Subject: Small SCARA arm for machine builders

Hello,

We supply handling units to builders of assembly and test machines, who bolt them to their own tables. We need a four-axis SCARA robot arm, 1,000 a year.

Reach is 400 mm and payload 4 kg, gripper included, with 150 mm of vertical stroke. Top speeds are 450°/s at the shoulder, 600°/s at the elbow, 1,100 mm/s vertically and 2,000°/s in roll. The shoulder must turn at least ±120°, the elbow ±125° and the tool a full turn each way. Nobody works behind the base. Repeatability should be ±0.05 mm. In a power cut the load must not drop, and a fitter must be able to move every axis by hand with the drives off.

The fixed part must stand within 300 x 180 mm, plugs aside. Nothing may rise above 650 mm, and the mass limit is 18 kg. The tables have four M8 threads on 140 x 126 mm, and a 6 mm dowel midway along each 140 mm side. Our grippers clamp on a 20 mm h7 round end over 25 mm, with a set screw 14 mm from the tip that needs a flat. A 12 mm hose must pass through that end. Builders also want two 4 mm air lines and eight signal cores on the outer arm.

Our cabinet takes 230 V AC, 800 W, and holds four servo drives, 24 V brake outputs and a two-channel stop circuit. Its cable ends in a size 10B heavy-duty plug with 42 sockets and earth. The halls are dry; IP20 is enough.

We understand you have machining, sheet metal, welding, grinding, printing and paint in house, and the usual foundries, forges, moulders, extruders, platers and drive suppliers outside.

Regards,
Purchasing, handling units

**Design reasoning**

**1. What each axis has to move**

- Vertical: 4 kg of payload and 0.7 kg of shaft and collars weigh 4.7 × 9.81 = 46 N.
- Shoulder, arm stretched: I estimate 1.43 kg m², of which the payload is 4 × 0.4² = 0.64. Full speed (7.85 rad/s) in 0.25 s takes 45 N m.
- Elbow: about 0.25 kg m². Full speed (10.5 rad/s) in 0.1 s takes 26 N m.
- Roll: a 4 kg gripper 170 mm square has 0.019 kg m². Full speed (34.9 rad/s) in 0.1 s takes 6.7 N m.

**2. Only the tool shaft goes up and down**

Lifting the whole arm on a column would mean about 13 kg, or 130 N just to hold it. I put the stroke at the outer end instead. The links are 225 and 175 mm.

A separate vertical slide would have to carry the roll motor and its cables. One hollow ball screw spline shaft does both jobs: a turning screw nut lifts it, and a turning spline nut rolls it. The controller must add one turn of the screw nut for each turn of roll, or the shaft screws itself along.

The lead is 20 mm. At 10 mm, 1,100 mm/s would need 6,600 rpm at the nut, beyond the motors' 6,000.

**3. Shoulder and elbow without play**

At 400 mm, 0.05 mm is 0.4 arc minutes. An ordinary planetary reducer has more play than that, so both joints get 50:1 strain wave units with their own crossed roller bearings.

| Joint | Needed | Gear, rated / peak | Motor × 50 × 0.75 |
|---|---|---|---|
| Shoulder, size 20, 400 W | 45 N m | 25 / 56 N m | 48 N m rated |
| Elbow, size 17, 200 W | 26 N m | 16 / 34 N m | 24 N m rated |

The next smaller motors would give 24 and 12 N m, under the gears' ratings. The drives must limit current to protect the gears.

The elbow motor sits in the outer arm. Moving its 0.84 kg to the shoulder would save only 0.84 × 0.225² = 0.04 kg m² and add a belt through the arm. One elbow flange locates both gear and motor, with both seats bored in one chucking, because the wave generator is rigid on the motor shaft.

**4. An extruded inner arm and a cast outer arm**

The inner arm has the same section from end to end, so it is a hollow 6063 extrusion, 105 x 45 mm and 350 mm long. It weighs 1.8 kg before the gear seats are cut; a solid bar would weigh 4.3 kg. Both gears sink into its 45 mm depth, which keeps the stack low.

The outer arm needs seats at many heights. An open A356 casting carries the drives and the tool shaft, and a 2 mm ABS cover only encloses. The conduit stands on its own steel support, so it doesn't load the cover.

**5. Belts for stroke and roll**

- Stroke: a 100 W motor drives the screw nut at 1.5:1 through a 9 mm HTD 3M belt. Force is 0.32 × 1.5 × 2π / 0.02 = 151 N, or about 120 N after losses and 360 N peak, against 46 N of weight.
- Roll: a second 100 W motor drives through 18:66 and 15:42 teeth, 10.27:1. This gives 2.8 N m rated and 8.5 peak, against 6.7. A single 3M stage from 18 teeth would need a pulley 177 mm across in an arm about 122 mm wide.
- At peak roll torque the output belt pulls 8.5 / 0.0334 = 254 N, and bears 270. Before losses the motor's peak would pull 3 × 0.32 × 10.27 / 0.0334 = 295 N, so the margin isn't shown.

The screw nut's bearing ring has 0.4 mm of play in its support. The shaft is stroked to line up the two nuts, and then the ring is clamped.

**6. Holding the load, and the end stops**

Gravity doesn't turn the shoulder or elbow, so they have no brakes. The stroke needs two. If only the screw nut is held, the shaft spins down its own helix with 46 × 0.02 / 2π = 0.15 N m. The stroke motor therefore has a 0.6 N m brake and the roll motor one of 0.32 N m. A sunk button in the roof frees both while the drives are off. For a dead cabinet, each arm is to come with a 24 V, 1 Ah battery pack with its own 1 A fuse, on a 1 m lead, to be kept charged beside the table. The pack isn't in the model yet. It plugs in where the cabinet's cable does, and frees both brakes while its own button is held. Either way, the fitter must support the tool first.

Clamp collars meet rubber buffers at both ends of the stroke. A steel pin stops the shoulder at 134° and a peg stops the elbow at 146°. Roll has no hard stop.

**7. Cables over the arm**

The motor shafts fill the gears' centres, so nothing can pass through the joints. A bracket behind the base carries the lines up to a swivel near the shoulder axis, and a conduit arches to another near the elbow. The span between them only varies from about 213 to 241 mm. Rubber grips at both ends keep twist off the plugs. The air lines and signal cores run the same way, from a panel on the bracket to ports in the roof.

**8. Making 1,000 a year**

- Base, bracket and chassis: A356 sand castings, milled on their seats. A base from solid would start as a block of nearly 13 kg.
- Cover and caps: injection moulded ABS, with draft and even walls, except at the cover's raised side panels. There the 2 mm wall grows to over 4 mm, so the panels must be made shallower.
- Rings, nose, stop tube and large pulleys: turned 6061, the pulleys from toothed bar.
- Nut support, stroke motor bracket and head plate: milled 6061.
- Panels, conduit support and roll motor plate: laser-cut DC01, bent where needed.
- Bought: servos, strain wave units, shaft with nuts, belts, small pulleys, bearings, stroke brake, connector, conduit and the 24 V battery pack.

**9. Assembly and service**

1. Build the shoulder drive on its ring, lower it into the base and fit the inner arm.
2. Build the elbow drive into the chassis, then nose, spline nut and roll drive.
3. Join shaft, screw nut and stroke drive on the bench and lower them in as one unit.
4. Stroke the shaft, clamp the nut ring and tension the belts on their slotted mounts.
5. Fit support, harness and cover; set the outer arm on the inner arm.
6. Fit bracket, connector and panels, clamp the collars, master the axes and test both brakes.

The encoder backup cell sits behind a hatch in the base, on leads long enough to lay the hatch on the table. Its board is drawn; the cell and its holder are still to be added. The cover encircles the conduit, so it comes right off only when the harness is freed at one end.

**10. Check against the brief**

- Reach 400 mm: met, 225 + 175.
- Payload 4 kg: drive forces suffice by calculation; to be tested.
- Stroke 150 mm: met, 169 mm between buffers.
- Speeds: motors turn at 3,750, 5,000, 4,950 and 3,420 rpm, and the stroke motor at 5,450 with full roll added. All are below 6,000; to be tested under load.
- Ranges: met for each joint alone, ±132°, ±141° and ±360° against ±120°, ±125° and ±360°. With shoulder and elbow both folded far round the same way, the outer arm would hit the cable bracket. The cabinet's controller must therefore be set to keep the outer arm out of a zone behind the base.
- Repeatability ±0.05 mm: to be tested. Encoders sit on the motors only, so wind-up in gears and belts isn't seen.
- Load held without power: brakes sized for it; to be tested.
- Moving by hand: to be tested, with the cabinet live and with it dead. The roof button needs the cabinet's 24 V, so with a dead cabinet it would leave the stroke and the roll locked, even on a trapped hand. The battery pack, once designed in, frees them then: the brakes draw 2 × 0.3 = 0.6 A, which 1 Ah feeds for 1 / 0.6 = 1.7 hours.
- Fixed part: met, 243 x 144 mm against 300 x 180.
- Height: met, 575 mm against 650 with the shaft fully up; the conduit reaches 565 mm with the arm straight, and rises a little as the arm folds.
- Mass: estimated 14 kg against 18; to be weighed.
- Gripper end: met, 28 mm free below the collar, with the flat 9 to 19 mm from the tip. Six ball grooves 0.8 mm deep run through it, so clamps bear on the lands between.
- Table pattern: bolt holes met, 140 x 126 mm. The two 6 mm dowel holes are in place, but need a fit and a position tolerance before release.
- 12 mm hose (14 mm bore), two 4 mm air lines, eight signal cores, and cabinet plug (42 pins and earth): met.
- Supply: to be tested. The motors' rated outputs alone add up to 400 + 200 + 100 + 100 = 800 W, so with losses they can't all run at their rating at once. The cabinet's controller must therefore be set to cap the drives' combined power to keep the mains draw within 800 W, which makes for slower starts when several axes move together.
- IP20: to be tested.

Weak spots, still open:

- The output belt has only 6% in hand at peak, or none if the losses are small. The roll drive's peak must be cut to the 6.7 N m needed, which pulls 6.7 / 0.0334 = 201 N.
- The roll motor's shaft bears little more than the 75 N its belt is set to, so that belt's slack run goes loose near peak torque, while the tight run briefly pulls the shaft with up to 3 × 0.32 / 0.0086 = 112 N. The motor's pulley must get an outboard bearing, so that the belt can be set tighter. Tooth jump and bearing life are to be tested.
- A runaway at full load and speed, ½ × 1.43 × 7.85² = 44 J, is expected to bend the shoulder's stop pin some 9°, which a crash test must show. The pin is then replaced, and its seats in the inner arm and the shoulder gear's bearing are checked for damage before the arm runs again.

design.py (build123d, millimetres) builds the pieces and their assembly, and ends with product, the parts list, where each made piece names the folder of its shop programs. Part 1 of 4:

FILE: design.py
"""Four-axis SCARA robot, 400 mm reach, 4 kg. Heights are from the mounting face; the arm is stretched along +x."""
import math
from functools import cache

from build123d import *

# ---------------------------------------------------------------- axes
INNER, OUTER = 225, 175  # J1 to J2, J2 to the shaft
J1_RANGE, J2_RANGE, J4_RANGE = 132, 141, 360  # each way
GEAR_RATIO = 50  # both strain wave gears
# For mastering, a 4 mm pin goes through the inner arm into the shoulder ring (J1) or the chassis (J2), the lower collar
# touches its buffer (J3), and the shaft's flat faces straight ahead (J4).
MASTER_D, MASTER_DEPTH, MASTER_X = 4, 4, (-50, 55)  # from J1 and from J2

# ---------------------------------------------------------------- shop sizes
PITCH = {3: 0.5, 4: 0.7, 5: 0.8, 8: 1.25}
CLEAR = {3: 3.4, 4: 4.5, 5: 5.5, 8: 9}
SINK = {3: 6.2, 4: 8, 5: 9.5}  # counterbores
CONE_HEAD = 2.24  # ISO 10642 head over thread diameter
PLAY = 0.04  # comes off each spigot
RUNS_TRUE = 0.025  # position of two seats that are cut in one chucking
EDGE = 0.5  # lead-in chamfers
STOCK = 1.5  # on cast faces that are machined
DRAFT = 1.2  # castings parted on the middle plane
SHEET, PLATE = 1.52, 4.76

# ---------------------------------------------------------------- base
COLUMN_D, COLUMN_TOP, COLUMN_BORE = 109, 147, 88
COLUMN_RIM = 16  # depth of the flange inside the column's top
BASE_REAR, BOX_TOP, BOX_ROUND = -132, 144, 8
BASE_WALL, BASE_FLOOR = 5, 9
FOOT_W, FOOT_H, FOOT_ROUND, FOOT_COVE, PAD_H, PAD_L = 144, 15, 9, 2, 18, 22
RELIEF_W, RELIEF_H, PAD_GAP = 108, 3, 104
FOOT_X, FOOT_Y = (-96, 44), 63  # M8 on 140 x 126
FOOT_HOLES = [(x, s * FOOT_Y) for x in FOOT_X for s in (-1, 1)]
FOOT_DOWELS, FOOT_DOWEL_D, FOOT_DOWEL_DEPTH = [(-26, -FOOT_Y), (-26, FOOT_Y)], 6, 8
LUG_X, LUG_W, LUG_TOP, LUG_CLEAR, LUG_ROUND = (-62, -45), 78, 172.5, 112, 2  # J1 stop lug
REAR_OPENING_W, REAR_OPENING_Z, REAR_FRAME = 86, (19, 126), 14
ZERO_X, ZERO_W, ZERO_H, ZERO_T, ZERO_PITCH, ZERO_LINE = 53.5, 25, 14, 3.04, 14, (0.5, 0.3)
MARK_AT, MARK_D, MARK_LINE, MARK_H = (-103, 50), 27, 1.6, 0.7  # cast earth sign
HATCH_AT, HATCH_WINDOW, HATCH_SIZE, HATCH_PITCH = (-66, 76), (76, 56), (94, 74), (84, 64)  # on the far side
BOARD_SIZE, BOARD_PITCH, BOARD_T, BOARD_LIFT, CLINCH_D = (70, 50), (62, 42), 1.6, 8, 4.2
HOLDER_PEGS, HOLDER_PEG_D = [(-23.25, -2), (23.23, -14)], 2.64  # Keystone 2460 cell holder
BOARD_PLUGS, BOARD_FEED = [(x, 12.5) for x in (7.5, -22.5, -7.5, 22.5)], (0, 20.5)  # J1 to J4 encoders, and the connector

# ---------------------------------------------------------------- cable bracket
FLANGE_T, FLANGE_LOW, SEAT_TOP = 5, 16, 70
FLANGE_X = BASE_REAR - FLANGE_T
BACK_X, BACK_KNEE, BACK_SLOPE, BACK_ROUND = -179, 281.5, 30, 25
BRACKET_W, SPINE_W, BACK_STRIP = 60, 28, 8
HEAD_X, HEAD_LOW, HEAD_CHIN, HEAD_CHEEK, HEAD_SEAT, HEAD_TOP, HEAD_ROUND = 23, 308, 336, 317, 357.5, 366.5, 4
THROAT = ((-47, HEAD_LOW), (FLANGE_X, 254.5))  # the slope of the inner face
CHEEK_X = -105  # where the side facet turns level
FLARE_TOP, FLARE_R = 181, 40
BLOCK_W, BLOCK_KNEE = (72, 100), 104  # widths at the back and at the flange
BRACKET_WALL, CHANNEL_W, CHANNEL_LOW = 5, 41, 190
BACK_WINDOW, PANEL_Z, PANEL_SIZE, PANEL_PITCH = (51, 40), 134, (69, 60), (61, 52)
WAY_W, WAY_Z = 56, (84, 122)  # cable way through the flange
BRACKET_CONES = [(s * 48.5, z) for z in (39.5, 64.5) for s in (-1, 1)]
BRACKET_BOLTS, BRACKET_BOLT_X = [(s * 14, PANEL_Z) for s in (-1, 1)], FLANGE_X - 1
CHANNEL_SCREW_Y, CHANNEL_SCREW_Z, CHANNEL_SCREW_RUN = 25, 257, 29
CHANNEL_COVER_W, CHANNEL_COVER_LOW, CHANNEL_COVER_RUN = 57, 184, 148
HEAD_PLATE_X, HEAD_PLATE_W, HEAD_PLATE_ROUND = (-45, 27.5), 65, 3
HEAD_PITCH, NUT_TRAP = (48, 50), (56, 46.4, 12, 5.5)  # the trap holds the fitting's lock nut
SOCKET_Z, SOCKET_PITCH, SOCKET_CUT = 39.5, (83, 32), (66, 36)  # size 10B bulkhead housing
BASE_EARTH = (-30, 66)
TIE_X, TIE_Y, TIE_Z, TIE_LEDGE, TIE_THREAD = -166, 16, (200, 232), (8, 12), 7.5  # ledges in the channel for the harness ties
PORT_PITCH, PORT_D = 17.5, 10  # air unions and signal socket, M10 x 1

# ---------------------------------------------------------------- conduit
FITTING_1_X, FITTING_2_X, FITTING_2_Z = -5, 11, 407  # from J1 and from J2
FITTING_H, FITTING_D, FITTING_HEX, FITTING_THREAD, FITTING_BORE, FITTING_SEAT = 50, 52, 49.5, 40, 34, 24
CONDUIT_D, CONDUIT_ROOT, CONDUIT_BORE, CONDUIT_PITCH = 42.5, 39.5, 36, 6.3
CONDUIT_WAY = [(-4, 416), (7, 461), (27, 498), (66, 532), (118, 544), (173, 533), (217, 498), (235.5, 456)]

# ---------------------------------------------------------------- inner arm
ARM_LOW, ARM_H, ARM_OVER = 185, 45, 62.5
ARM_TOP = ARM_LOW + ARM_H
ARM_W, ARM_FLAT_W, ARM_BAND, ARM_ROUND = 105, 98, 10, 2.5
ARM_SKIN, ARM_SIDE, ARM_SEAT = 8, 4.5, 6.5  # walls as extruded, and left under a gear
END_T, END_PITCH, END_NOTCH = 8, (90, 36), 4
CAP_D, CAP_H, CAP_BEVEL, CAP_WALL, CAP_PCD, CAP_WELL = 91, 10, 4, 2, 36, 6.6
CAP_FLOOR, CAP_THREAD = 2.5, 4.3  # under the screw heads of all caps; blind over the gears' grease
OUTPUT_WASHER, OUTPUT_SEAT_D, OUTPUT_SINK = (6, 0.5), 6.4, (3.6, 0.3)  # bare seats of the gears' output screws; at J1 they lie under the cap's rim
PIN_X, PIN_D, PIN_H, PIN_SLEEVE_D = 66, 13, 23, 17
PIN_PRESS, PIN_TIP = 0.04, (10, 5)  # the J1 stop pin is pressed through the lower skin, and its tip stands in the upper one
PEG_X, PEG_D, PEG_ROOT = 110, (20.5, 16.5), 8
PEG_CORE, PEG_SUNK, PEG_THREAD, PEG_BOSS_D = (17, 11), 4, 12, 24  # the J2 stop peg is sunk into the chassis

# ---------------------------------------------------------------- strain wave gears and their motors
GEAR_20 = dict(od=90, out_pcd=84, spline_d=70, spline_pcd=62, spline_h=8.5, teeth_d=50.8, h=28.5, seal=(75, 54))
GEAR_17 = dict(od=80, out_pcd=74, spline_d=60, spline_pcd=54, spline_h=7.5, teeth_d=43.2, h=26.5, seal=(66, 46))
GEAR_SCREWS, GEAR_FLANGE, GEAR_PILOT, GEAR_GRIP = 12, 3.5, 2, 14.5
SEAL_CORD, SEAL_DEPTH = 1.5, 0.78  # the groove's depth over the cord
MOTOR_SEAL_D, LIP_SEAL_D, LIP_SEAL_W = 54, 40, 7  # recess round the J1 motor's pilot; DIN 3760 seal on the J2 wave generator's hub
HUB_D, HUB_PCD, HUB_TOP, HUB_L, WASHER_T = 28, 21, 6, 18, 3
GEAR_KEY, PULLEY_KEY = (5, 12, 3, 0.3), (3, 16, 1.8, 0.2)  # DIN 6885 A: width, length, depth in the shaft, chamfer
# key: the key, and how far its middle lies from the shaft's end; thread: the hole in that end
MOTOR_400 = dict(frame=60, flange=7, body=75, encoder=28, pilot=(50, 3), pcd=70, shaft=(14, 30), rotor=(32, 50), key=(GEAR_KEY, HUB_L / 2), thread=(5, 10))
MOTOR_200 = dict(MOTOR_400, body=55, rotor=(32, 28))
MOTOR_100 = dict(frame=40, flange=5, body=48, encoder=20, pilot=(30, 2.5), pcd=46, shaft=(8, 25), rotor=(20, 30), key=(PULLEY_KEY, 9), thread=(3, 8))
MOTOR_BRAKED = dict(MOTOR_100, body=76, key=None, thread=None)
SHAFT_SHOULDER = 0.5  # beyond a motor's pilot
POWER_PLUG, ENCODER_PLUG = (10, 14), (6, 15)  # neither goes into the other's socket
MOTOR_BACK = MOTOR_400["shaft"][1] - HUB_TOP  # motor face to gear face
J1_GEAR_Z = ARM_TOP - ARM_SEAT - GEAR_20["h"]
J2_GEAR_Z = ARM_LOW + ARM_SEAT + GEAR_17["h"]
RING_H, NECK_D, RING_SPIGOT = 29, 85, 4
RING_ROOM, RING_PCD, RING_SCREWS, RING_GRIP = 81, 98, 12, 20
ELBOW_D, ELBOW_LOW, ELBOW_T, ELBOW_BOSS, ELBOW_BORE, ELBOW_PCD = 98, 231, 6, 78, 34, 90
ELBOW_SPIGOT, ELBOW_ROOM = 80, 99  # in the chassis
ELBOW_SCREW_TURNS, POST_TURNS = (20, 120, 150, 210, 240, 340), (68, 95, 265, 292)

# ---------------------------------------------------------------- outer arm; x from J2
TAIL_R, NOSE_R, NOSE_X, SIDE_R = 60.5, 49, 179.5, 900  # outline at the seam
CHASSIS_LOW, SEAM, LIP_TOP, LIP_IN = 232, 280, 282, 2.3
CHASSIS_DRAFT, KEEL_IN, KEEL_Z = 2.5, 7.5, (243, 266)  # the facet round the underside rises toward the nose
CHASSIS_WALL, CHASSIS_FLOOR, PAD_Z, DECK_Z, BOSS_D, BOSS_DRAFT = 5, 238, J2_GEAR_Z + MOTOR_BACK, 277, 11, 2
COVER_WALL, COVER_LEAN, COVER_H = 2, 14, 120  # the wall leans in so far over that height
COVER_SHOULDER = [(-70, 400), (0, 399.5), (42, 398), (79, 392.5), (97, 386), (115, 376.5), (134, 365), (170, 345), (202, 327), (235, 306)]
COVER_ROOF = [(-75, 412.5, 3), (-40, 413.3, 3), (-5, 413.5, 3.3), (30, 413.4, 4.5), (60, 412.8, 6.3), (85, 410.3, 9), (110, 404.5, 13),
              (135, 393.5, 16), (160, 375, 13.5), (185, 354.5, 9.5), (210, 332, 7), (240, 303, 6)]  # x, crown, fall 37 to the side
ROOF_HALF, FACET_RISE, FACET_REACH = 37, (1.15, 1.7), 28
SWELL = (0.5, 2.8)  # of the side panel, at tail and nose
PANEL_OUT = [(8, 296), (60, 296), (120, 296), (160, 296), (176, 298.5), (181, 306), (174, 317), (127, 345), (100, 359), (72, 369), (45, 372.5), (8, 373.5), (-2, 360), (-3, 335), (-2, 308)]
PANEL_IN = [(20, 299.5), (64, 300.3), (114, 301.3), (146, 302), (156, 304), (160, 310), (155, 317.5), (119, 338.5), (92, 354.5), (65, 364), (42, 367.3), (20, 368.5), (12, 357), (11, 335), (12, 311)]
TURRET_D, TURRET_TOP, TURRET_DRAFT, TURRET_HOLE, TURRET_ROUND, TURRET_BLEND = 62.5, 390, 4.3, 46.5, 3.5, 3
COVER_SCREW_X, COVER_SCREW_IN, NOTCH_D, NOTCH_TOPS = (20, 140), 6.3, 6.5, (247, 247, 253.5, 253.5)
NOTCH_W, NOTCH_CROWN = 7.938, 0.3  # each notch is milled to a level spot face, just under its cast crown, on which the drill starts
COVER_SCREW_Z, INSERT_Z, INSERT_D, INSERT_L = 276, 300, 4, 6
TAB_W, TAB_IN, TAB_GAP, TAB_CORE, TAB_H, TAB_DRAFT = 8.2, 3.5, 5.3, 42, 95, 0.55  # the cover's screw bosses run up into its wall
ROOF_SCREWS, ROOF_SEAT, ROOF_HOLE = [(x, s * 14.5) for x in (-17, 49.5) for s in (-1, 1)], 413.5, 54.5
ROOF_PORTS, ROOF_PORT_D = [(62, -8), (62, 8), (46, 0)], 12  # two air unions and the signal socket
BUTTON_AT, BUTTON_D, BUTTON_HEAD, BUTTON_WELL = (77, 0), 12, (14, 1.5), 16  # brake release, sunk in the roof
BUTTON_CAP, BUTTON_TRAVEL, BUTTON_BEHIND, BUTTON_NUT = 9, 1.5, (12, 18, 23), (14, 3)  # behind the panel: thread, switch block, tabs
HAT_T, HAT_W, HAT_FOOT_Z, HAT_X, HAT_BEND = 1.9, 69, 350, (-9, 29.5), 2  # conduit support; a 46 mm socket goes between its legs
HAT_TOP = [(-22, 19), (54, 19.5), (69, 15.5), (85.5, 7)]
HAT_FOOT_Y, POST_HEX, POST_STUD = 50, 7.938, 10

# ---------------------------------------------------------------- ball screw spline
SHAFT_D, SHAFT_BORE, SHAFT_LOW, SHAFT_TOP, LEAD = 20, 14, 115, 521, 20
GROOVE_R, HELIX_LOW, FLAT_Z = 1.3, 245, (124, 134)
SPLINE_TURNS = (15, 75, 135, 195, 255, 315)
COLLAR_D, COLLAR_H, COLLAR_LOW, COLLAR_SCREW_X, COLLAR_SEAT, COLLAR_SINK, COLLAR_SLIT, COLLAR_TURN = 44, 15, 143.5, 14, 6, 9, 1.5, 25
NOSE_LOW, NOSE_STEP, NOSE_D = 213.5, 223, (71, 82)
NOSE_SPIGOT, NOSE_TOP, NOSE_FLOOR, NOSE_PCD, NOSE_THREAD, NOSE_TURNS = 65, 259, 224, 73, 5.3, (0, 42, 138, 180, 222, 318)
NOSE_SCREW_Z = PAD_Z - 0.5  # spot faces under the screw heads
NUT_FLOAT = 0.4  # the ball nut is lined up with the spline nut by stroking the shaft, and then clamped
NUT_RING, NUT_RING_L, NUT_FLANGE, NUT_FLANGE_T, NUT_PCD, NUT_HUB, NUT_HUB_PCD = 48, 15, 64, 6, 56, 39, 30
SPLINE_NUT_Z, SCREW_NUT_Z, SHAFT_WAY = (225, 281), (302, 347), 22
SUPPORT_TOP, SUPPORT_T, SUPPORT_EAR, SUPPORT_D, LEG_R, LEG_W = 320, 12, 314, 70, (37.2, 45.5), 35
BELT_WAY = 71  # the J4 output belt runs out between flats on the support's legs and on their ledges
SUPPORT_SCREWS = [(x, s * 39.7) for x in (-11.5, 11.5) for s in (-1, 1)]
SUPPORT_DOWELS, DOWEL_D, DOWEL_L, DOWEL_PRESS, DOWEL_SLIP = [(0, -41.3), (0, 41.3)], 4, 12, 3.98, 4.03
TUBE_D, TUBE_BORE, TUBE_FLANGE, TUBE_TOP = 44, 41, 3, 384
BUFFER_D, BUFFER_T, BUFFER_SINK, BUFFER_WELL = 38, 8, 1, (46, 6)  # a collar follows its buffer into the well
BUFFER_Z = (NOSE_LOW + BUFFER_WELL[1] + BUFFER_SINK - BUFFER_T, TUBE_TOP - BUFFER_SINK)
STROKE_UP = BUFFER_Z[0] - COLLAR_LOW - COLLAR_H
STROKE_DOWN = SHAFT_TOP - COLLAR_H - BUFFER_Z[1] - BUFFER_T

# ---------------------------------------------------------------- belt drives
# HTD tooth forms. land, back: from the pitch line; height, tip, root: the tooth and its two radii; room: under it in a groove; flange: over a pulley's teeth
HTD_3M = dict(name="3M", pitch=3, land=0.381, back=0.8, height=1.22, tip=0.87, root=0.3, room=0.06, flange=1.6)
HTD_5M = dict(name="5M", pitch=5, land=0.572, back=1.17, height=2.06, tip=1.49, root=0.43, room=0.1, flange=2.5)
Z_BELT = dict(HTD_3M, small=32, large=48, teeth=111, width=9, z=296, heading=166)  # pulls 50 N at J3's peak, and bears 81
FIRST_BELT = dict(HTD_3M, small=18, large=66, teeth=79, width=15, z=262.5, heading=194)  # 96 N at J4's peak, of 135
SECOND_BELT = dict(HTD_5M, small=15, large=42, teeth=59, width=15, z=280, heading=189)  # 254 N, of 270
FLANGE_PLAY, PULLEY_RIM, PULLEY_PILOT, PULLEY_GRIP, KEYWAY_DEPTH = 0.5, 1, 1.5, 4, 1.4
J3_HUB, J4_HUB, END_WASHER, END_GAP = (14, 1.5), (18, 5.6), (12, 3), 0.5  # a shaft ends that far short of its washer
J4_POSTS, J3_POSTS, SLIDE, ARM_EARTH = [(35, -48.5), (77, -46.5), (46.5, 2)], [(36.5, 31), (44, 48.5), (100, 45)], 4, (123, 44)
J4_PLATE = [(28, -54), (84, -52), (84, -41), (75, -35), (75, -4), (54.5, -3.5), (51.7, 7.8, 4.3), (33.5, 3.3), (33.5, -40), (28, -44)]
J3_FOOT = [(29.5, 26.5), (51, 22), (107, 37.5), (107, 49.5), (70, 50.5), (50, 54.5), (37, 54.5)]
J3_BODY, J3_FOOT_H, J3_ROOM, J3_WAY, J3_WAY_Y, J3_CLOCK = (55, 53), 5, 35, 7.938, 16.6, 12  # the ways are the belt's; the motor is turned so that its screws miss them
BRAKE_D, BRAKE_L, BRAKE_PCD, BRAKE_BORE, BRAKE_SQUARE, BRAKE_GAP = 48, 14, 42, 19, 12, 0.1
BRAKE_PLATE, BRAKE_DISC, BRAKE_ARMATURE = 2, 3, 2
COUNTER_D, COUNTER_COLLAR, COUNTER_LOW, COUNTER_THREAD, COUNTER_RELIEF = 10, 13, 1, 10, 2  # the relief gives the end screw a length to stretch
BEARING_D, BEARING_W, BEARING_RING, BEARING_SEAT_D, BEARING_LOW = 26, 8, 15.1, 10.004, 3.4  # 6000, on the middle of a k5 seat
SHAFT_CLIP, BORE_CLIP = (9.6, 1, 1.1), (27.2, 1.2, 1.3)  # DIN 471 10 x 1 and DIN 472 26 x 1.2: the groove's diameter, the ring's width, the groove's
SHIM, WAVE = (25.9, 19, 1), (25.6, 21.4, 1.4, 0.3)  # the wave washer is 3.2 high when free, and preloads both bearings with 40 N
HOUSING_D, HOUSING_FOOT, HOUSING_PCD, COUNTER_TURN = 32, (60, 4), 46, -24
CUP_Z, CUP_WEB, CUP_ROOM, CUP_RELIEF, CUP_KEY_HOLE = (254, 271), 6, 55, (14, 37, 1), 7.5  # a key reaches the housing's screws through the web

UP, DOWN = (Align.CENTER, Align.CENTER, Align.MIN), (Align.CENTER, Align.CENTER, Align.MAX)


# ================================================================ small helpers
def tan(degrees):
    return math.tan(math.radians(degrees))


def polar(r, degrees, about=(0, 0)):
    return about[0] + r * math.cos(math.radians(degrees)), about[1] + r * math.sin(math.radians(degrees))


def circle_of(pcd, count, start=0):
    return [polar(pcd / 2, start + 360 * k / count) for k in range(count)]


def corners(pitch, about=(0, 0)):
    return [(about[0] + a * pitch[0] / 2, about[1] + b * pitch[1] / 2) for a, b in ((-1, -1), (1, -1), (1, 1), (-1, 1))]


def along(table, x):
    """The value at x on a smooth curve through the table's points."""
    k = min(max(sum(x > p[0] for p in table) - 1, 0), len(table) - 2)
    a, b, c, d = table[max(k - 1, 0)], table[k], table[k + 1], table[min(k + 2, len(table) - 1)]
    h, t = c[0] - b[0], (x - b[0]) / (c[0] - b[0])
    p, q = h * (c[1] - a[1]) / (c[0] - a[0]), h * (d[1] - b[1]) / (d[0] - b[0])
    return (1 + 2 * t) * (1 - t) ** 2 * b[1] + t * (1 - t) ** 2 * p + t * t * (3 - 2 * t) * c[1] + t * t * (t - 1) * q


def grown(points, by):
    """An anticlockwise outline with each side moved out; by is one distance, or one a side."""
    by, out = by if isinstance(by, (list, tuple)) else [by] * len(points), []
    for k, p in enumerate(points):
        u, v = ((Vector(*b[:2]) - Vector(*a[:2])).normalized() for a, b in ((points[k - 1], p), (p, points[(k + 1) % len(points)])))
        shift = (u * by[k] - v * by[k - 1]) / u.cross(v).Z
        out.append((p[0] + shift.X, p[1] + shift.Y, *p[2:]))
    return out


def outline(points, radius=0):
    """A face through (x, y) or (x, y, corner radius)."""
    face = Face(Wire.make_polygon([p[:2] for p in points]))
    for p in points:
        if r := p[2] if len(p) > 2 else radius:
            face = face.fillet_2d(r, [face.vertices().sort_by_distance(p[:2])[0]])
    return face


def side(y):
    """The plane at y, with x and z as its axes."""
    return Plane.XZ.offset(-y)


def drafted(points, half):
    """A side outline drawn out to y = +-half, with draft from the middle plane."""
    return Solid.make_loft([side(y) * outline(grown(points, -abs(y) * tan(DRAFT))).outer_wire() for y in (-half, 0, half)], True)


def box(x0, x1, y0, y1, z0, z1, mode=Mode.ADD):
    with Locations((x0, y0, z0)):
        Box(x1 - x0, y1 - y0, z1 - z0, align=Align.MIN, mode=mode)


def round_bar(d, z0, z1, at=((0, 0),), mode=Mode.ADD):
    with Locations(*[(x, y, z0) for x, y in at]):
        Cylinder(d / 2, z1 - z0, align=UP, mode=mode)


def bore(d, z0, z1, at=((0, 0),)):
    round_bar(d, z0, z1, at, Mode.SUBTRACT)


def holes(face, at, d, depth):
    """Holes into the plane face, against its normal."""
    with Locations(*[face * Pos(*p) for p in at]):
        Cylinder(d / 2, depth, align=DOWN, mode=Mode.SUBTRACT)


def tap_drill(m):
    return round(m - PITCH[m], 1)


def tap_drill_depth(m, depth):
    return depth + 2 * PITCH[m]


def tapped(face, at, m, depth):
    """Blind threads, with the tap drill running on."""
    holes(face, at, m, depth)
    holes(face, at, tap_drill(m), tap_drill_depth(m, depth))


def reamed(face, at, d, depth):
    """Blind holes for pins, with the drill running on."""
    holes(face, at, d, depth)
    holes(face, at, round(d - 0.2, 1), depth + 1)


def countersunk(face, at, m, depth):
    holes(face, at, CLEAR[m], depth)
    with Locations(*[face * Pos(*p) for p in at]):
        Cone(0, CONE_HEAD * m / 2, CONE_HEAD * m / 2, align=DOWN, mode=Mode.SUBTRACT)


def top(z):
    return Plane.XY.offset(z)


def under(z):
    """The plane at z, looking down; y is mirrored in it."""
    return Plane((0, 0, z), (1, 0, 0), (0, 0, -1))


def front(x):
    """Looking along +x; its axes are y and z."""
    return Plane.YZ.offset(x)


def rear(x):
    """Looking along -x; its axes are -y and z."""
    return Plane((x, 0, 0), (0, -1, 0), (-1, 0, 0))


def stepped(steps, z, inside=False, edge=EDGE):
    """A lathe contour (r, z) from z upward through steps (diameter, z of its end), with its outer corners chamfered."""
    sharp, sign = [], -1 if inside else 1
    for d, end in steps:
        sharp += [(d / 2, z), (d / 2, end)]
        z = end
    points = []
    for k, (r, z) in enumerate(sharp):
        other = k + 1 if k % 2 else k - 1
        if edge and (not 0 <= other < len(sharp) or sign * (r - sharp[other][0]) > edge):
            points += [(r, z - edge), (r - sign * edge, z)] if k % 2 else [(r - sign * edge, z), (r, z + edge)]
        else:
            points.append((r, z))
    return points


def turn(outside, inside=None, mode=Mode.ADD):
    """Revolves the section between two lathe contours."""
    inside = inside or [(0, outside[0][1]), (0, outside[-1][1])]
    revolve(Plane.XZ * outline([*outside, *inside[::-1]]), Axis.Z, mode=mode)


def prism(face, plane, depth, mode=Mode.ADD, taper=0):
    extrude(plane * face, depth, dir=plane.z_dir, taper=taper, mode=mode)


def rounded(size, radius, about=(0, 0)):
    return outline(corners(size, about), radius)


def slots(at, heading):
    """Slots for M4 screws, in the current sketch."""
    with Locations(*at):
        SlotCenterToCenter(SLIDE, CLEAR[4], rotation=heading, mode=Mode.SUBTRACT)


# ================================================================ base
COLUMN_R = COLUMN_D / 2
FAR_SIDE = Plane((HATCH_AT[0], COLUMN_R, HATCH_AT[1]), (-1, 0, 0), (0, 1, 0))
ZERO_HOLES = [(s * ZERO_PITCH / 2, COLUMN_TOP - ZERO_H / 2) for s in (-1, 1)]


def foot_cove(back):
    """The fillet between the foot and the walls that stand on it."""
    z = FOOT_H + (FOOT_W / 2 - COLUMN_R) * tan(DRAFT)
    r, c = COLUMN_R, FOOT_COVE
    section = outline([(r - 1, z - 1), (r + c + 0.1, z - 1), (r + c + 0.1, z), (r, z, c), (r, z + c + 0.1), (r - 1, z + c + 0.1)])
    with BuildPart() as cove:
        prism(section, front(back), -back)
        revolve(front(0) * section, Axis.Z, -math.degrees(math.acos(PAD_GAP / 2 / COLUMN_R)) - 20)
        mirror(about=Plane.XZ)
    return cove.part


def stop_lug():
    """Meets the J1 stop pin with either end."""
    section = [(LUG_X[0], BOX_TOP - 6), (LUG_X[1], BOX_TOP - 6), (LUG_X[1], LUG_TOP, LUG_ROUND + 1), (LUG_X[0], LUG_TOP, LUG_ROUND + 1)]
    with BuildPart() as lug:
        add(drafted(grown(section, LUG_W / 2 * tan(DRAFT)), LUG_W / 2))
        ends = lug.edges().group_by(Axis.Y)
        fillet([edge for edge in ends[0] + ends[-1] if edge.center().Z > BOX_TOP], LUG_ROUND)
    return lug.part


@cache
def base_outside():
    """The base as cast, before its cores."""
    fall, wide = COLUMN_R * tan(DRAFT), FOOT_W / 2 * tan(DRAFT)
    back, low, toe = BASE_REAR - STOCK - wide, -STOCK - wide, COLUMN_R + wide
    rear_pad, front_pad = FOOT_X[0], FOOT_X[1] - PAD_L / 2 - wide
    foot = [(back - 2, low - 2), (toe, low - 2), (toe, PAD_H + wide), (front_pad, PAD_H + wide), (front_pad, FOOT_H + wide),
            (rear_pad + PAD_L / 2 + wide, FOOT_H + wide), (rear_pad + PAD_L / 2 + wide, PAD_H + wide),
            (rear_pad - PAD_L / 2 - wide, PAD_H + wide), (rear_pad - PAD_L / 2 - wide, FOOT_H + wide), (back - 2, FOOT_H + wide)]
    with BuildPart() as base:
        add(drafted(foot, FOOT_W / 2))
        prism(outline([(back - 4, -FOOT_W / 2), (COLUMN_R + 0.4, -FOOT_W / 2, FOOT_ROUND), (toe + 1, 0), (COLUMN_R + 0.4, FOOT_W / 2, FOOT_ROUND), (back - 4, FOOT_W / 2)]), top(low - 4), 40, Mode.INTERSECT)
        # rear box and column
        prism(outline([(-COLUMN_R, 0), (COLUMN_R, 0), (COLUMN_R, BOX_TOP - fall, BOX_ROUND), (0, BOX_TOP), (-COLUMN_R, BOX_TOP - fall, BOX_ROUND)]), front(back - 2), 2 - back)
        round_bar(COLUMN_D, 0, COLUMN_TOP + STOCK + 3)
        add(foot_cove(back - 2))
        add(drafted([(back, low), (toe + 5, low), (toe + 5, COLUMN_TOP + STOCK + fall), (back, COLUMN_TOP + STOCK + fall)], FOOT_W / 2 + 1), mode=Mode.INTERSECT)
        # stop lug, and the pad under the zero plate
        add(stop_lug())
        add(drafted([(COLUMN_R - 5, COLUMN_TOP - ZERO_H - 0.3), (ZERO_X + STOCK, COLUMN_TOP - ZERO_H - 0.3), (ZERO_X + STOCK, COLUMN_TOP + 1), (COLUMN_R - 5, COLUMN_TOP + 1)], ZERO_W / 2))
        # earth sign
        with BuildSketch(Plane((MARK_AT[0], -COLUMN_R, MARK_AT[1]), (1, 0, 0), (0, -1, 0))):
            Circle(MARK_D / 2)
            Circle(MARK_D / 2 - MARK_LINE, mode=Mode.SUBTRACT)
            with Locations((0, 4)):
                Rectangle(MARK_LINE, 11)
            for length, drop in ((15, 1.5), (10, 5.2), (5, 8.9)):
                with Locations((0, -drop)):
                    Rectangle(length, MARK_LINE)
        extrude(amount=MARK_H)
    return base.part


@cache
def base_room(prints=30):
    """The inside of the base, run out through its three openings."""
    r, x0 = COLUMN_R - BASE_WALL, BASE_REAR + REAR_FRAME
    with BuildPart() as room:
        with BuildSketch(top(BASE_FLOOR)):
            with BuildLine():
                FilletPolyline((0, r), (x0, r), (x0, -r), (0, -r), radius=3)
                ThreePointArc((0, -r), (r, 0), (0, r))
            make_face()
        extrude(amount=COLUMN_TOP - COLUMN_RIM - BASE_FLOOR)
        fillet(room.edges().group_by(Axis.Z)[0] + room.edges().group_by(Axis.Z)[-1], 2.5)
        roof = BOX_TOP - BASE_WALL - 1
        with BuildPart(mode=Mode.ADD) as vault:
            box(x0, -COLUMN_R, -r, r, roof - 20, roof)
            fillet(vault.edges(), 3)
        round_bar(COLUMN_BORE - 2 * STOCK - 1, COLUMN_TOP - COLUMN_RIM - 1, COLUMN_TOP + prints)
        low, high = REAR_OPENING_Z
        prism(rounded((REAR_OPENING_W, high - low), 6, (0, (low + high) / 2)), front(BASE_REAR - prints), prints + REAR_FRAME + 1)
        prism(rounded(HATCH_WINDOW, 6), FAR_SIDE.offset(-BASE_WALL - 1), BASE_WALL + 1 + prints / 2)
    return room.part


@cache
def base_toe():
    """The dip between the two front bolt pads."""
    with BuildPart() as toe:
        box(FOOT_X[1] - PAD_L, COLUMN_R + 25, -PAD_GAP / 2, PAD_GAP / 2, FOOT_H + 0.4, FOOT_H + 30)
        bore(COLUMN_D, 0, COLUMN_TOP)
    return toe.part


def make_base():
    with BuildPart() as base:
        add(base_outside())
        add([base_room(), base_toe()], mode=Mode.SUBTRACT)
        # foot: face, relief, bolt and dowel holes
        box(-200, 100, -100, 100, -10, 0, Mode.SUBTRACT)
        box(-200, 100, -RELIEF_W / 2, RELIEF_W / 2, 0, RELIEF_H, Mode.SUBTRACT)
        bore(CLEAR[8], 0, PAD_H + 2, FOOT_HOLES)
        reamed(under(0), FOOT_DOWELS, FOOT_DOWEL_D, FOOT_DOWEL_DEPTH)
        # seat of the shoulder ring
        bore(LUG_CLEAR, COLUMN_TOP, LUG_TOP + 5)
        turn([(COLUMN_BORE / 2, COLUMN_TOP - RING_SPIGOT - 1), (COLUMN_BORE / 2, COLUMN_TOP - EDGE), (COLUMN_BORE / 2 + EDGE, COLUMN_TOP)], mode=Mode.SUBTRACT)
        tapped(top(COLUMN_TOP), circle_of(RING_PCD, RING_SCREWS, 15), 4, 11.5)
        # rear face for the bracket
        box(-200, BASE_REAR, -100, 100, 0, 200, Mode.SUBTRACT)
        tapped(rear(BASE_REAR), BRACKET_CONES, 4, 8.5)
        holes(rear(BASE_REAR), BRACKET_BOLTS, 5, REAR_FRAME + 1)
        # zero plate and battery hatch
        box(ZERO_X, 70, -30, 30, COLUMN_TOP - ZERO_H - 1, COLUMN_TOP + 5, Mode.SUBTRACT)
        tapped(front(ZERO_X), ZERO_HOLES, 3, 6.5)
        holes(FAR_SIDE, corners(HATCH_PITCH), 3, BASE_WALL + 1)
    return base.part


def make_zero_plate():
    with BuildPart() as plate:
        prism(rounded((ZERO_W, ZERO_H), 1), top(0), ZERO_T)
        countersunk(top(ZERO_T), [(y, 0) for y, z in ZERO_HOLES], 3, ZERO_T)
        prism(rounded((ZERO_LINE[0], ZERO_H), 0), top(ZERO_T - ZERO_LINE[1]), ZERO_T, Mode.SUBTRACT)  # J1 is at zero when its stop pin stands over this line
    return plate.part


def flat_plate(face, thickness, *rounds):
    """A laser-cut plate with round holes (diameter, places)."""
    with BuildPart() as plate:
        prism(face, top(0), thickness)
        for d, at in rounds:
            bore(d, 0, thickness, at)
    return plate.part


def make_battery_hatch():
    return flat_plate(rounded(HATCH_SIZE, 5), SHEET, (CLEAR[3], corners(HATCH_PITCH)), (CLINCH_D, corners(BOARD_PITCH)))


def make_battery_board():
    return flat_plate(rounded(BOARD_SIZE, 3), BOARD_T, (3.2, corners(BOARD_PITCH)), (HOLDER_PEG_D, HOLDER_PEGS))


# ================================================================ cable bracket
BACK_TOP_X = BACK_X + (HEAD_SEAT - BACK_KNEE) / tan(BACK_SLOPE)
BACK_SLANT = Plane((BACK_X, 0, BACK_KNEE), (0, -1, 0), (-math.sin(math.radians(BACK_SLOPE)), 0, math.cos(math.radians(BACK_SLOPE))))
UPRIGHT_SCREWS = [(s * CHANNEL_SCREW_Y, CHANNEL_SCREW_Z) for s in (-1, 1)]
SLANT_SCREWS = [(s * CHANNEL_SCREW_Y, CHANNEL_SCREW_RUN) for s in (-1, 1)]
HEAD_SCREWS = corners(HEAD_PITCH, (FITTING_1_X, 0))
TIE_SCREWS = [(-TIE_Y, z) for z in TIE_Z]
USER_PORTS = [(-PORT_PITCH, 0), (PORT_PITCH, 0), (0, 0)]


def flare(wall):
    """The bracket's root, where its faceted section spreads into the block on the flange; with wall, the room in it."""
    sections = []
    for z in (FLARE_TOP, 173, 165, 157, 150, BOX_TOP - 0.5):
        out = FLARE_R - math.sqrt(FLARE_R ** 2 - (FLARE_TOP - z) ** 2)
        b, f, x = BRACKET_W / 2 + out - wall * 1.4, SPINE_W / 2 + 1.1 * out - wall * 0.8, FLANGE_X - wall
        back = BACK_X - STOCK - 1 + wall * 1.7
        points = [(back, -b), (BACK_X + BACK_STRIP + wall, -b), (x, -f), (x + f * tan(DRAFT), 0), (x, f), (BACK_X + BACK_STRIP + wall, b), (back, b), (back - b * tan(DRAFT), 0)]
        sections.append(Wire.make_polygon([(*p, z - wall) for p in points]))
    with BuildPart() as root:
        add([Solid.make_loft(sections), Solid.extrude(Face(sections[-1]), (0, 0, -1.5))])
        knee = [(BACK_X - STOCK - 2, BLOCK_KNEE + 3), (FLANGE_X + 1, SEAT_TOP + 1), (FLANGE_X + 1, BOX_TOP - 0.4), (BACK_X - STOCK - 2, BOX_TOP - 0.4)]
        add(drafted(grown(knee, [-wall, -wall / 2, -wall * 0.98, -wall * 1.7]), BLOCK_W[1] / 2 + 2))
        plan = [(BACK_X - 6, 2 - BLOCK_W[0] / 2), (FLANGE_X + 3, -1 - BLOCK_W[1] / 2), (FLANGE_X + 3, 1 + BLOCK_W[1] / 2), (BACK_X - 6, BLOCK_W[0] / 2 - 2)]
        prism(outline(grown(plan, [-wall, 0, -wall, 0])), top(0), FLARE_TOP + 5, Mode.INTERSECT)
    return root.part


@cache
def bracket_outside():
    """The bracket as cast, before its core."""
    def back(grow):
        return grown([(HEAD_X, HEAD_SEAT), (BACK_TOP_X, HEAD_SEAT), (BACK_X, BACK_KNEE, 2 * BACK_ROUND), (BACK_X, FLARE_TOP), (HEAD_X, FLARE_TOP)], [grow, grow, grow, 0, 0])[:4]

    def section(y):
        lean, spine = (BRACKET_W / 2 - abs(y)) * tan(DRAFT), abs(y) < BRACKET_W / 2
        crown = (SPINE_W / 2 - abs(y)) * tan(DRAFT) if spine else 0
        chin = HEAD_X - HEAD_CHIN
        if spine:
            inner = [(FLANGE_X + crown, FLARE_TOP), (FLANGE_X + crown, THROAT[1][1] - crown / 2, 22), (THROAT[0][0] + crown / 4, HEAD_LOW - crown, 20), (chin + HEAD_LOW + lean, HEAD_LOW - crown, 14)]
        else:
            inner = [(BACK_X + BACK_STRIP, FLARE_TOP), (BACK_X + BACK_STRIP, HEAD_CHEEK - (CHEEK_X - BACK_X - BACK_STRIP) * tan(BACK_SLOPE), 17), (CHEEK_X, HEAD_CHEEK, 130), (chin + HEAD_CHEEK - 0.5, HEAD_CHEEK, 2)]
        crest, *rest = back(STOCK + 1 + lean)
        return side(y) * outline([*inner, (HEAD_X + lean, HEAD_CHIN - lean / 2, 3), (HEAD_X + lean, crest[1]), *rest]).outer_wire()

    fall = COLUMN_R * tan(DRAFT)
    with BuildPart() as bracket:
        add(drafted([(FLANGE_X - STOCK - fall, FLANGE_LOW - fall), (BASE_REAR + STOCK + fall, FLANGE_LOW - fall), (BASE_REAR + STOCK + fall, BOX_TOP + 3), (FLANGE_X - STOCK - fall, BOX_TOP + 3)], COLUMN_R + 1))
        prism(outline([(-COLUMN_R, 0), (COLUMN_R, 0), (COLUMN_R, BOX_TOP - fall, BOX_ROUND), (0, BOX_TOP), (-COLUMN_R, BOX_TOP - fall, BOX_ROUND)]), front(FLANGE_X - 5), 15, Mode.INTERSECT)
        add(flare(0))
        add(Solid.make_loft([section(y) for y in (-BRACKET_W / 2, -SPINE_W / 2, 0, SPINE_W / 2, BRACKET_W / 2)], True))
        with BuildSketch(top(HEAD_LOW)):  # the head's front corners are rounded
            for s in (-1, 1):
                with Locations((HEAD_X - HEAD_ROUND + 0.15, s * (BRACKET_W / 2 - HEAD_ROUND + 0.05))):
                    Rectangle(2 * HEAD_ROUND, 2 * HEAD_ROUND, align=(Align.MIN, Align.MIN if s > 0 else Align.MAX))
                    Circle(HEAD_ROUND, mode=Mode.SUBTRACT)
        extrude(amount=HEAD_TOP - HEAD_LOW, mode=Mode.SUBTRACT)
    return bracket.part


@cache
def bracket_room(prints=16):
    """The cable channel, run out through the back, the head and the flange."""
    w, rise = BRACKET_WALL, tan(BACK_SLOPE)

    def section(y):
        if abs(y) < CHANNEL_W / 2:
            inner = [(FLANGE_X - w, FLARE_TOP - w - 4), (FLANGE_X - w, THROAT[1][1] + 3, 26), (THROAT[0][0] - 1.5, HEAD_LOW + w, 24), (HEAD_X - HEAD_CHIN + HEAD_LOW - 2, HEAD_LOW + w, 10)]
        else:
            inner = [(BACK_X + 16, FLARE_TOP - w - 4), (BACK_X + 16, 272, 20), (BACK_X + 16 + (HEAD_CHEEK + 1 - 272) / rise, HEAD_CHEEK + 1, 60), (-2, HEAD_CHEEK + 1, 6)]
        outer = [(HEAD_X - w, HEAD_CHIN + 2, 4), (HEAD_X - w, HEAD_SEAT + prints), (BACK_TOP_X - 5, HEAD_SEAT + prints), (BACK_X - prints, BACK_KNEE + 8), (BACK_X - prints, CHANNEL_LOW),
                 (BACK_X + w + 1.5, CHANNEL_LOW), (BACK_X + w + 1.5, FLARE_TOP - w - 4)]
        return side(y) * outline(inner + outer).outer_wire()

    with BuildPart() as room:
        add(flare(w))
        add(Solid.make_loft([section(y) for y in (-CHANNEL_W / 2, 3.5 - SPINE_W / 2, SPINE_W / 2 - 3.5, CHANNEL_W / 2)], True))
        prism(rounded(BACK_WINDOW, 5, (0, PANEL_Z)), front(BACK_X - prints), prints + 12)
        prism(rounded((WAY_W, WAY_Z[1] - WAY_Z[0]), 6, (0, sum(WAY_Z) / 2)), front(FLANGE_X - 4), FLANGE_T + 4 + prints + 6)
        for z in TIE_Z:
            prism(rounded((2 * TIE_LEDGE[0], TIE_LEDGE[1]), 2, (TIE_Y + TIE_LEDGE[0] / 2, z)), front(TIE_X), FLANGE_X - TIE_X, Mode.SUBTRACT)
    return room.part


def make_cable_bracket():
    with BuildPart() as bracket:
        add(bracket_outside())
        add(bracket_room(), mode=Mode.SUBTRACT)
        # flange, back, slope and head are faced
        box(BASE_REAR, BASE_REAR + 10, -60, 60, 0, BOX_TOP + 10, Mode.SUBTRACT)
        box(BACK_X - 10, BACK_X, -60, 60, 0, HEAD_TOP, Mode.SUBTRACT)
        prism(rounded((100, 400), 0), BACK_SLANT, 10, Mode.SUBTRACT)
        box(BACK_X, 40, -60, 60, HEAD_SEAT, HEAD_TOP, Mode.SUBTRACT)
        box(FLANGE_X - 4, FLANGE_X, -60, 60, 0, SEAT_TOP, Mode.SUBTRACT)
        # flange screws, connector and earth stud
        countersunk(rear(FLANGE_X), BRACKET_CONES, 4, FLANGE_T)
        holes(rear(BRACKET_BOLT_X - 8), BRACKET_BOLTS, SINK[5], 8)
        holes(rear(BRACKET_BOLT_X), BRACKET_BOLTS, CLEAR[5], 8)
        prism(rounded(SOCKET_CUT, 5, (0, SOCKET_Z)), front(FLANGE_X), FLANGE_T, Mode.SUBTRACT)
        holes(rear(FLANGE_X), [*corners(SOCKET_PITCH, (0, SOCKET_Z)), BASE_EARTH], 4, FLANGE_T)
        # threads for the covers, the head plate and the harness ties
        tapped(rear(BACK_X), corners(PANEL_PITCH, (0, PANEL_Z)), 3, 7)
        tapped(rear(BACK_X), UPRIGHT_SCREWS, 3, 5.5)
        tapped(BACK_SLANT, SLANT_SCREWS, 3, 5.5)
        tapped(top(HEAD_SEAT), HEAD_SCREWS, 3, 8)
        tapped(rear(TIE_X), TIE_SCREWS, 3, TIE_THREAD)
    return bracket.part


def make_channel_cover():
    knee, slant = Vector(BACK_X, BACK_KNEE), Vector(*polar(1, BACK_SLOPE))
    with BuildPart() as cover:
        inner = [(BACK_X, CHANNEL_COVER_LOW), tuple(knee)[:2], tuple(knee + slant * CHANNEL_COVER_RUN)[:2]]
        outer = grown([*inner[::-1], (0, CHANNEL_COVER_LOW)], [SHEET, SHEET, 0, 0])[1]
        tip = knee + slant * CHANNEL_COVER_RUN + Vector(*polar(SHEET, BACK_SLOPE + 90))
        prism(outline([inner[0], (*inner[1], BACK_ROUND), inner[2], (tip.X, tip.Y), (*outer, BACK_ROUND + SHEET), (BACK_X - SHEET, CHANNEL_COVER_LOW)]), side(CHANNEL_COVER_W / 2), CHANNEL_COVER_W)
        holes(rear(BACK_X - SHEET), UPRIGHT_SCREWS, CLEAR[3], SHEET)
        holes(BACK_SLANT.offset(SHEET), SLANT_SCREWS, CLEAR[3], SHEET)
    return cover.part


def make_user_panel():
    return flat_plate(rounded(PANEL_SIZE, 3), SHEET, (CLEAR[3], corners(PANEL_PITCH)), (PORT_D + 0.3, USER_PORTS))


HEAD_PLATE_T = HEAD_TOP - HEAD_SEAT
HEAD_PLATE = [(x - FITTING_1_X, s * HEAD_PLATE_W / 2, HEAD_PLATE_ROUND) for x, s in zip((HEAD_PLATE_X[0], HEAD_PLATE_X[1], HEAD_PLATE_X[1], HEAD_PLATE_X[0]), (-1, -1, 1, 1))]


def make_head_plate():
    heel = HEAD_PLATE[0][0]
    with BuildPart() as plate:
        prism(outline(HEAD_PLATE), top(0), HEAD_PLATE_T)
        chamfer(plate.edges().group_by(Axis.Z)[-1], 1)
        prism(outline([(heel - 1, 0), (heel + HEAD_PLATE_T, HEAD_PLATE_T + 1), (heel - 1, HEAD_PLATE_T + 1)]), side(HEAD_PLATE_W), 2 * HEAD_PLATE_W, Mode.SUBTRACT)
        prism(rounded(NUT_TRAP[:2], NUT_TRAP[2]), top(0), NUT_TRAP[3], Mode.SUBTRACT)
        bore(FITTING_THREAD + 0.4, 0, HEAD_PLATE_T)
        bore(CLEAR[3], 0, HEAD_PLATE_T, corners(HEAD_PITCH))
    return plate.part


# ================================================================ shoulder and elbow
RING_MOTOR, RING_GEAR = J1_GEAR_Z - MOTOR_BACK - COLUMN_TOP, J1_GEAR_Z - COLUMN_TOP
RING_OUT = stepped([(COLUMN_BORE - PLAY, 0), (COLUMN_D, RING_H), (NECK_D, RING_GEAR + GEAR_PILOT)], -RING_SPIGOT)
RING_IN = stepped([(RING_ROOM, RING_MOTOR), (MOTOR_SEAL_D, RING_MOTOR + SEAL_DEPTH * SEAL_CORD), (MOTOR_400["pilot"][0], RING_GEAR), (GEAR_20["spline_d"], RING_GEAR + GEAR_PILOT)],
                  -RING_SPIGOT, True, 0.3)
MOTOR_SCREWS = circle_of(MOTOR_400["pcd"], 4, 45)


def make_shoulder_ring():
    with BuildPart() as ring:
        turn(RING_OUT, RING_IN)
        bore(CLEAR[4], 0, RING_H, circle_of(RING_PCD, RING_SCREWS, 15))
        bore(SINK[4], RING_GRIP, RING_H, circle_of(RING_PCD, RING_SCREWS, 15))
        bore(CLEAR[3], RING_MOTOR, RING_GEAR, circle_of(GEAR_20["spline_pcd"], GEAR_SCREWS))
        bore(SINK[3], RING_MOTOR, RING_GEAR - GEAR_GRIP, circle_of(GEAR_20["spline_pcd"], GEAR_SCREWS))
        tapped(under(RING_MOTOR), MOTOR_SCREWS, 4, 10.5)
        reamed(top(RING_H), [(MASTER_X[0], 0)], MASTER_D, MASTER_DEPTH)
    return ring.part


ELBOW_SEAT, ELBOW_TOP = ELBOW_LOW + ELBOW_T - J2_GEAR_Z, MOTOR_BACK
ELBOW_OUT = stepped([(ELBOW_BOSS, ELBOW_SEAT - ELBOW_T), (ELBOW_D, ELBOW_SEAT), (ELBOW_SPIGOT - PLAY, ELBOW_TOP)], -GEAR_PILOT)
ELBOW_IN = stepped([(GEAR_17["spline_d"], 0), (LIP_SEAL_D, LIP_SEAL_W + 1), (ELBOW_BORE, ELBOW_TOP - MOTOR_200["pilot"][1] - 1), (MOTOR_200["pilot"][0], ELBOW_TOP)], -GEAR_PILOT, True)
ELBOW_SCREWS, POSTS = ([polar(ELBOW_PCD / 2, a) for a in turns] for turns in (ELBOW_SCREW_TURNS, POST_TURNS))


def make_elbow_flange():
    """Holds both the J2 gear and its motor, so that the wave generator runs true."""
    with BuildPart() as flange:
        turn(ELBOW_OUT, ELBOW_IN)
        bore(CLEAR[3], 0, ELBOW_TOP, circle_of(GEAR_17["spline_pcd"], GEAR_SCREWS))
        bore(SINK[3], GEAR_GRIP, ELBOW_TOP, circle_of(GEAR_17["spline_pcd"], GEAR_SCREWS))
        holes(top(ELBOW_SEAT), ELBOW_SCREWS + POSTS, 4, ELBOW_T)
        tapped(top(ELBOW_TOP), MOTOR_SCREWS, 4, 10.5)
    return flange.part


WASHER_OUT = stepped([(HUB_D, WASHER_T)], 0, edge=0.3)

HUB_SCREWS = circle_of(HUB_PCD, 2, 90)


def make_generator_washer():
    with BuildPart() as washer:
        turn(WASHER_OUT)
        bore(CLEAR[5], 0, WASHER_T)
        bore(CLEAR[3], 0, WASHER_T, HUB_SCREWS)
    return washer.part


# ================================================================ inner arm
def arm_section(inset=0, skin=0):
    """The extrusion's outline (y, z) about its middle, or the hollow in it."""
    high = ARM_H / 2 - skin
    flat = ARM_W / 2 - (ARM_W - ARM_FLAT_W) / 2 * (high - ARM_BAND / 2) / (ARM_H / 2 - ARM_BAND / 2) - inset
    half = [(flat, -high, ARM_ROUND), (ARM_W / 2 - inset, -ARM_BAND / 2, 12), (ARM_W / 2 - inset, ARM_BAND / 2, 12), (flat, high, ARM_ROUND)]
    return half + [(-y, -z, r) for y, z, r in half]


CAP_SCREWS = circle_of(CAP_PCD, 3)


def make_inner_arm():
    """Origin on J1, halfway up the section."""
    h = ARM_H / 2
    with BuildPart() as arm:
        prism(outline(arm_section()), front(-ARM_OVER), INNER + 2 * ARM_OVER)
        prism(outline(arm_section(ARM_SIDE, ARM_SKIN)), front(-ARM_OVER), INNER + 2 * ARM_OVER, Mode.SUBTRACT)
        # the J1 gear is sunk in from below, the J2 gear from above
        for gear, place, sink, master in zip((GEAR_20, GEAR_17), (Pos(), Pos(INNER, 0) * Rot(180, 0, 0)), OUTPUT_SINK, MASTER_X):
            r, skin = gear["od"] / 2, h - ARM_SKIN
            seat = [(r + EDGE, -h), (r, EDGE - h), (r, skin - 1), (r + EDGE, skin - 1), (r + EDGE, skin), (r, skin + EDGE), (r, h - ARM_SEAT), (0, h - ARM_SEAT), (0, -h)]
            add(place * Solid.revolve(Plane.XZ * outline(seat), 360, Axis.Z), mode=Mode.SUBTRACT)
            holes(Plane(place * Pos(0, 0, h)), circle_of(gear["out_pcd"], GEAR_SCREWS, 15), CLEAR[3], ARM_SEAT)
            holes(Plane(place * Pos(0, 0, h)), circle_of(gear["out_pcd"], GEAR_SCREWS, 15), OUTPUT_SEAT_D, sink)
            tapped(Plane(place * Pos(0, 0, h)), CAP_SCREWS, 3, CAP_THREAD)
            holes(Plane(place * Pos(0, 0, h)), [(master, 0)], MASTER_D, ARM_H)
        # seats of the J1 stop pin
        holes(under(-h), [(PIN_X, 0)], PIN_D, ARM_SKIN)
        holes(under(h - ARM_SKIN), [(PIN_X, 0)], *PIN_TIP)
        tapped(rear(-ARM_OVER), corners(END_PITCH), 3, 8.5)
        tapped(front(INNER + ARM_OVER), corners(END_PITCH), 3, 8.5)
    return arm.part


def end_cap_body(wall=0):
    """The end cap's outside, or with wall the room in it."""
    y, z = END_PITCH[0] / 2 - END_NOTCH - wall, END_PITCH[1] / 2 - END_NOTCH - wall
    low = -1 if wall else CAP_FLOOR
    with BuildPart() as body:
        rim = [(*p[:2], p[2] if p[2] > 5 else p[2] + 0.3 - wall / 2) for p in grown(arm_section(), -wall)]
        add(Solid.make_loft([top(h) * outline(grown(rim, -h * tan(1.5))).outer_wire() for h in (0, END_T - wall)], True))
        fillet(body.edges().group_by(Axis.Z)[-1], 2.4 - wall * 0.7)
        for a, b in corners((2, 2)):
            notch = corners((30, 30), (a * (y + 15), b * (z + 15)))
            add(Solid.make_loft([top(h) * outline(grown(notch, (h - CAP_FLOOR) * tan(1.5)), 3.5 + wall).outer_wire() for h in (low, END_T + 1)], True), mode=Mode.SUBTRACT)
    return body.part


def make_end_cap():
    with BuildPart() as cap:
        add(end_cap_body())
        add(end_cap_body(CAP_WALL), mode=Mode.SUBTRACT)
        bore(CLEAR[3], 0, CAP_FLOOR, corners(END_PITCH))
    return cap.part


def joint_cap_body(wall=0):
    """The round cap's outside, or with wall the room in it."""
    r, h, lean = CAP_D / 2, CAP_H, CAP_H * tan(1.5)
    dome = grown([(0, 0), (r, 0), (r - lean / 2, h - CAP_BEVEL, 3 - wall), (r - CAP_BEVEL, h, 3 - wall), (0, h)], [0, -wall, -wall, -wall, 0])
    with BuildPart() as body:
        revolve(Plane.XZ * outline(dome), Axis.Z)
        with Locations(*[(x, y, 0 if wall else CAP_FLOOR) for x, y in CAP_SCREWS]):
            Cone(CAP_WELL / 2 + wall * 0.8, CAP_WELL / 2 + wall * 0.8 + lean, h, align=UP, mode=Mode.SUBTRACT)
    return body.part


def make_joint_cap():
    with BuildPart() as cap:
        add(joint_cap_body())
        add(joint_cap_body(CAP_WALL), mode=Mode.SUBTRACT)
        bore(CLEAR[3], 0, CAP_FLOOR, CAP_SCREWS)
    return cap.part


PIN_SUNK = ARM_H - ARM_SKIN
PIN_OUT = stepped([(PIN_TIP[0] - PLAY, -PIN_SUNK), (PIN_D - 0.2, -ARM_SKIN - 2)], EDGE - PIN_SUNK - PIN_TIP[1])[:-1] + stepped([(PIN_D + PIN_PRESS, PIN_H)], -ARM_SKIN - EDGE)[1:]
PEG_OUT = [(PEG_CORE[0] / 2 - PLAY / 2 - EDGE, -PEG_SUNK), (PEG_CORE[0] / 2 - PLAY / 2, EDGE - PEG_SUNK), (PEG_CORE[0] / 2 - PLAY / 2, PEG_ROOT), (PEG_CORE[1] / 2, PIN_H)]
PIN_SLEEVE = [(PIN_SLEEVE_D / 2 + 0.2, 0), (PIN_SLEEVE_D / 2, PIN_H - EDGE), (PIN_SLEEVE_D / 2 - EDGE, PIN_H)], [(PIN_D / 2, 0), (PIN_D / 2, PIN_H)]
PEG_SLEEVE = [(PEG_D[0] / 2, 0), (PEG_D[0] / 2 - 0.1, PEG_ROOT), (PEG_D[1] / 2, PIN_H - EDGE), (PEG_D[1] / 2 - EDGE, PIN_H)], [(PEG_OUT[2][0], 0), *PEG_OUT[2:]]


def turned(outside, inside=None):
    with BuildPart() as piece:
        turn(outside, inside)
    return piece.part


def make_stop_pin():
    """Solid and tough: it takes a runaway at full load and speed, 44 J, by bending some 9 degrees. Origin on the arm's underside."""
    return turned(PIN_OUT)


def make_stop_peg():
    """Once its sleeve is squeezed flat, the inner arm's top skin meets it at its root. Origin on the chassis's underside."""
    with BuildPart() as peg:
        turn(PEG_OUT)
        tapped(under(-PEG_SUNK), [(0, 0)], 8, PEG_THREAD)
    return peg.part


def make_pin_buffer():
    return turned(*PIN_SLEEVE)


def make_peg_buffer():
    return turned(*PEG_SLEEVE)


# ================================================================ outer arm: outline, chassis and cover; origin on J2, heights from the floor
def plan(inset=0, swell=(0, 0)):
    """The outline's four arcs, anticlockwise from the tail, as (centre, radius, from, to)."""
    a, b = SIDE_R - TAIL_R - swell[0], SIDE_R - NOSE_R - swell[1]
    x = (a * a - b * b + NOSE_X ** 2) / (2 * NOSE_X)
    y = math.sqrt(a * a - x * x)
    tail, nose = math.degrees(math.atan2(y, -x)), math.degrees(math.atan2(y, NOSE_X - x))
    return [((0, 0), TAIL_R + swell[0] - inset, tail, 360 - tail), ((x, y), SIDE_R - inset, -tail, -nose),
            ((NOSE_X, 0), NOSE_R + swell[1] - inset, -nose, nose), ((x, -y), SIDE_R - inset, nose, tail)]


def plan_wire(z, inset, swell=(0, 0)):
    """The outline at a height; z and inset are numbers, or functions of x."""
    def point(k, t):
        def at(step):
            centre, r, a, b = plan(step, swell)[k]
            return polar(r, a + (b - a) * t, centre)
        x = at(0)[0]
        return (*at(inset(x) if callable(inset) else inset), z(x) if callable(z) else z)
    return Wire([Edge.make_three_point_arc(point(k, 0), point(k, 0.5), point((k + 1) % 4, 0)) for k in range(4)])


def half_width(x, swell=(0, 0), inset=0):
    centre, r, *_ = plan(inset, swell)[3]
    return centre[1] + math.sqrt(r * r - (x - centre[0]) ** 2)


def wall_heading(x, y):
    """The way in which the side wall faces at a place."""
    centre = plan()[3 if y > 0 else 1][0]
    return math.degrees(math.atan2(y - centre[1], x - centre[0]))


def keel(x):
    return KEEL_Z[0] + (KEEL_Z[1] - KEEL_Z[0]) * (x + TAIL_R) / (NOSE_X + NOSE_R + TAIL_R)


def pitch_r(belt, pulley):
    return belt[pulley] * belt["pitch"] / (2 * math.pi)


def belt_span(belt):
    """Distance between the pulleys for the belt's number of teeth."""
    r1, r2, length = pitch_r(belt, "small"), pitch_r(belt, "large"), belt["teeth"] * belt["pitch"]
    span = length / 3
    for _ in range(30):
        a = math.asin((r2 - r1) / span)
        span = (length - r1 * (math.pi - 2 * a) - r2 * (math.pi + 2 * a)) / (2 * math.cos(a))
    return span


QUILL = (OUTER, 0)
COVER_SCREWS = [(x, s * round(half_width(x, inset=COVER_SCREW_IN), 2)) for x in COVER_SCREW_X for s in (-1, 1)]
NOTCH_FACES = [(at, z - NOTCH_CROWN) for at, z in zip(COVER_SCREWS, NOTCH_TOPS)]
J3_AT = polar(belt_span(Z_BELT), Z_BELT["heading"], QUILL)
COUNTER_AT = polar(belt_span(SECOND_BELT), SECOND_BELT["heading"], QUILL)
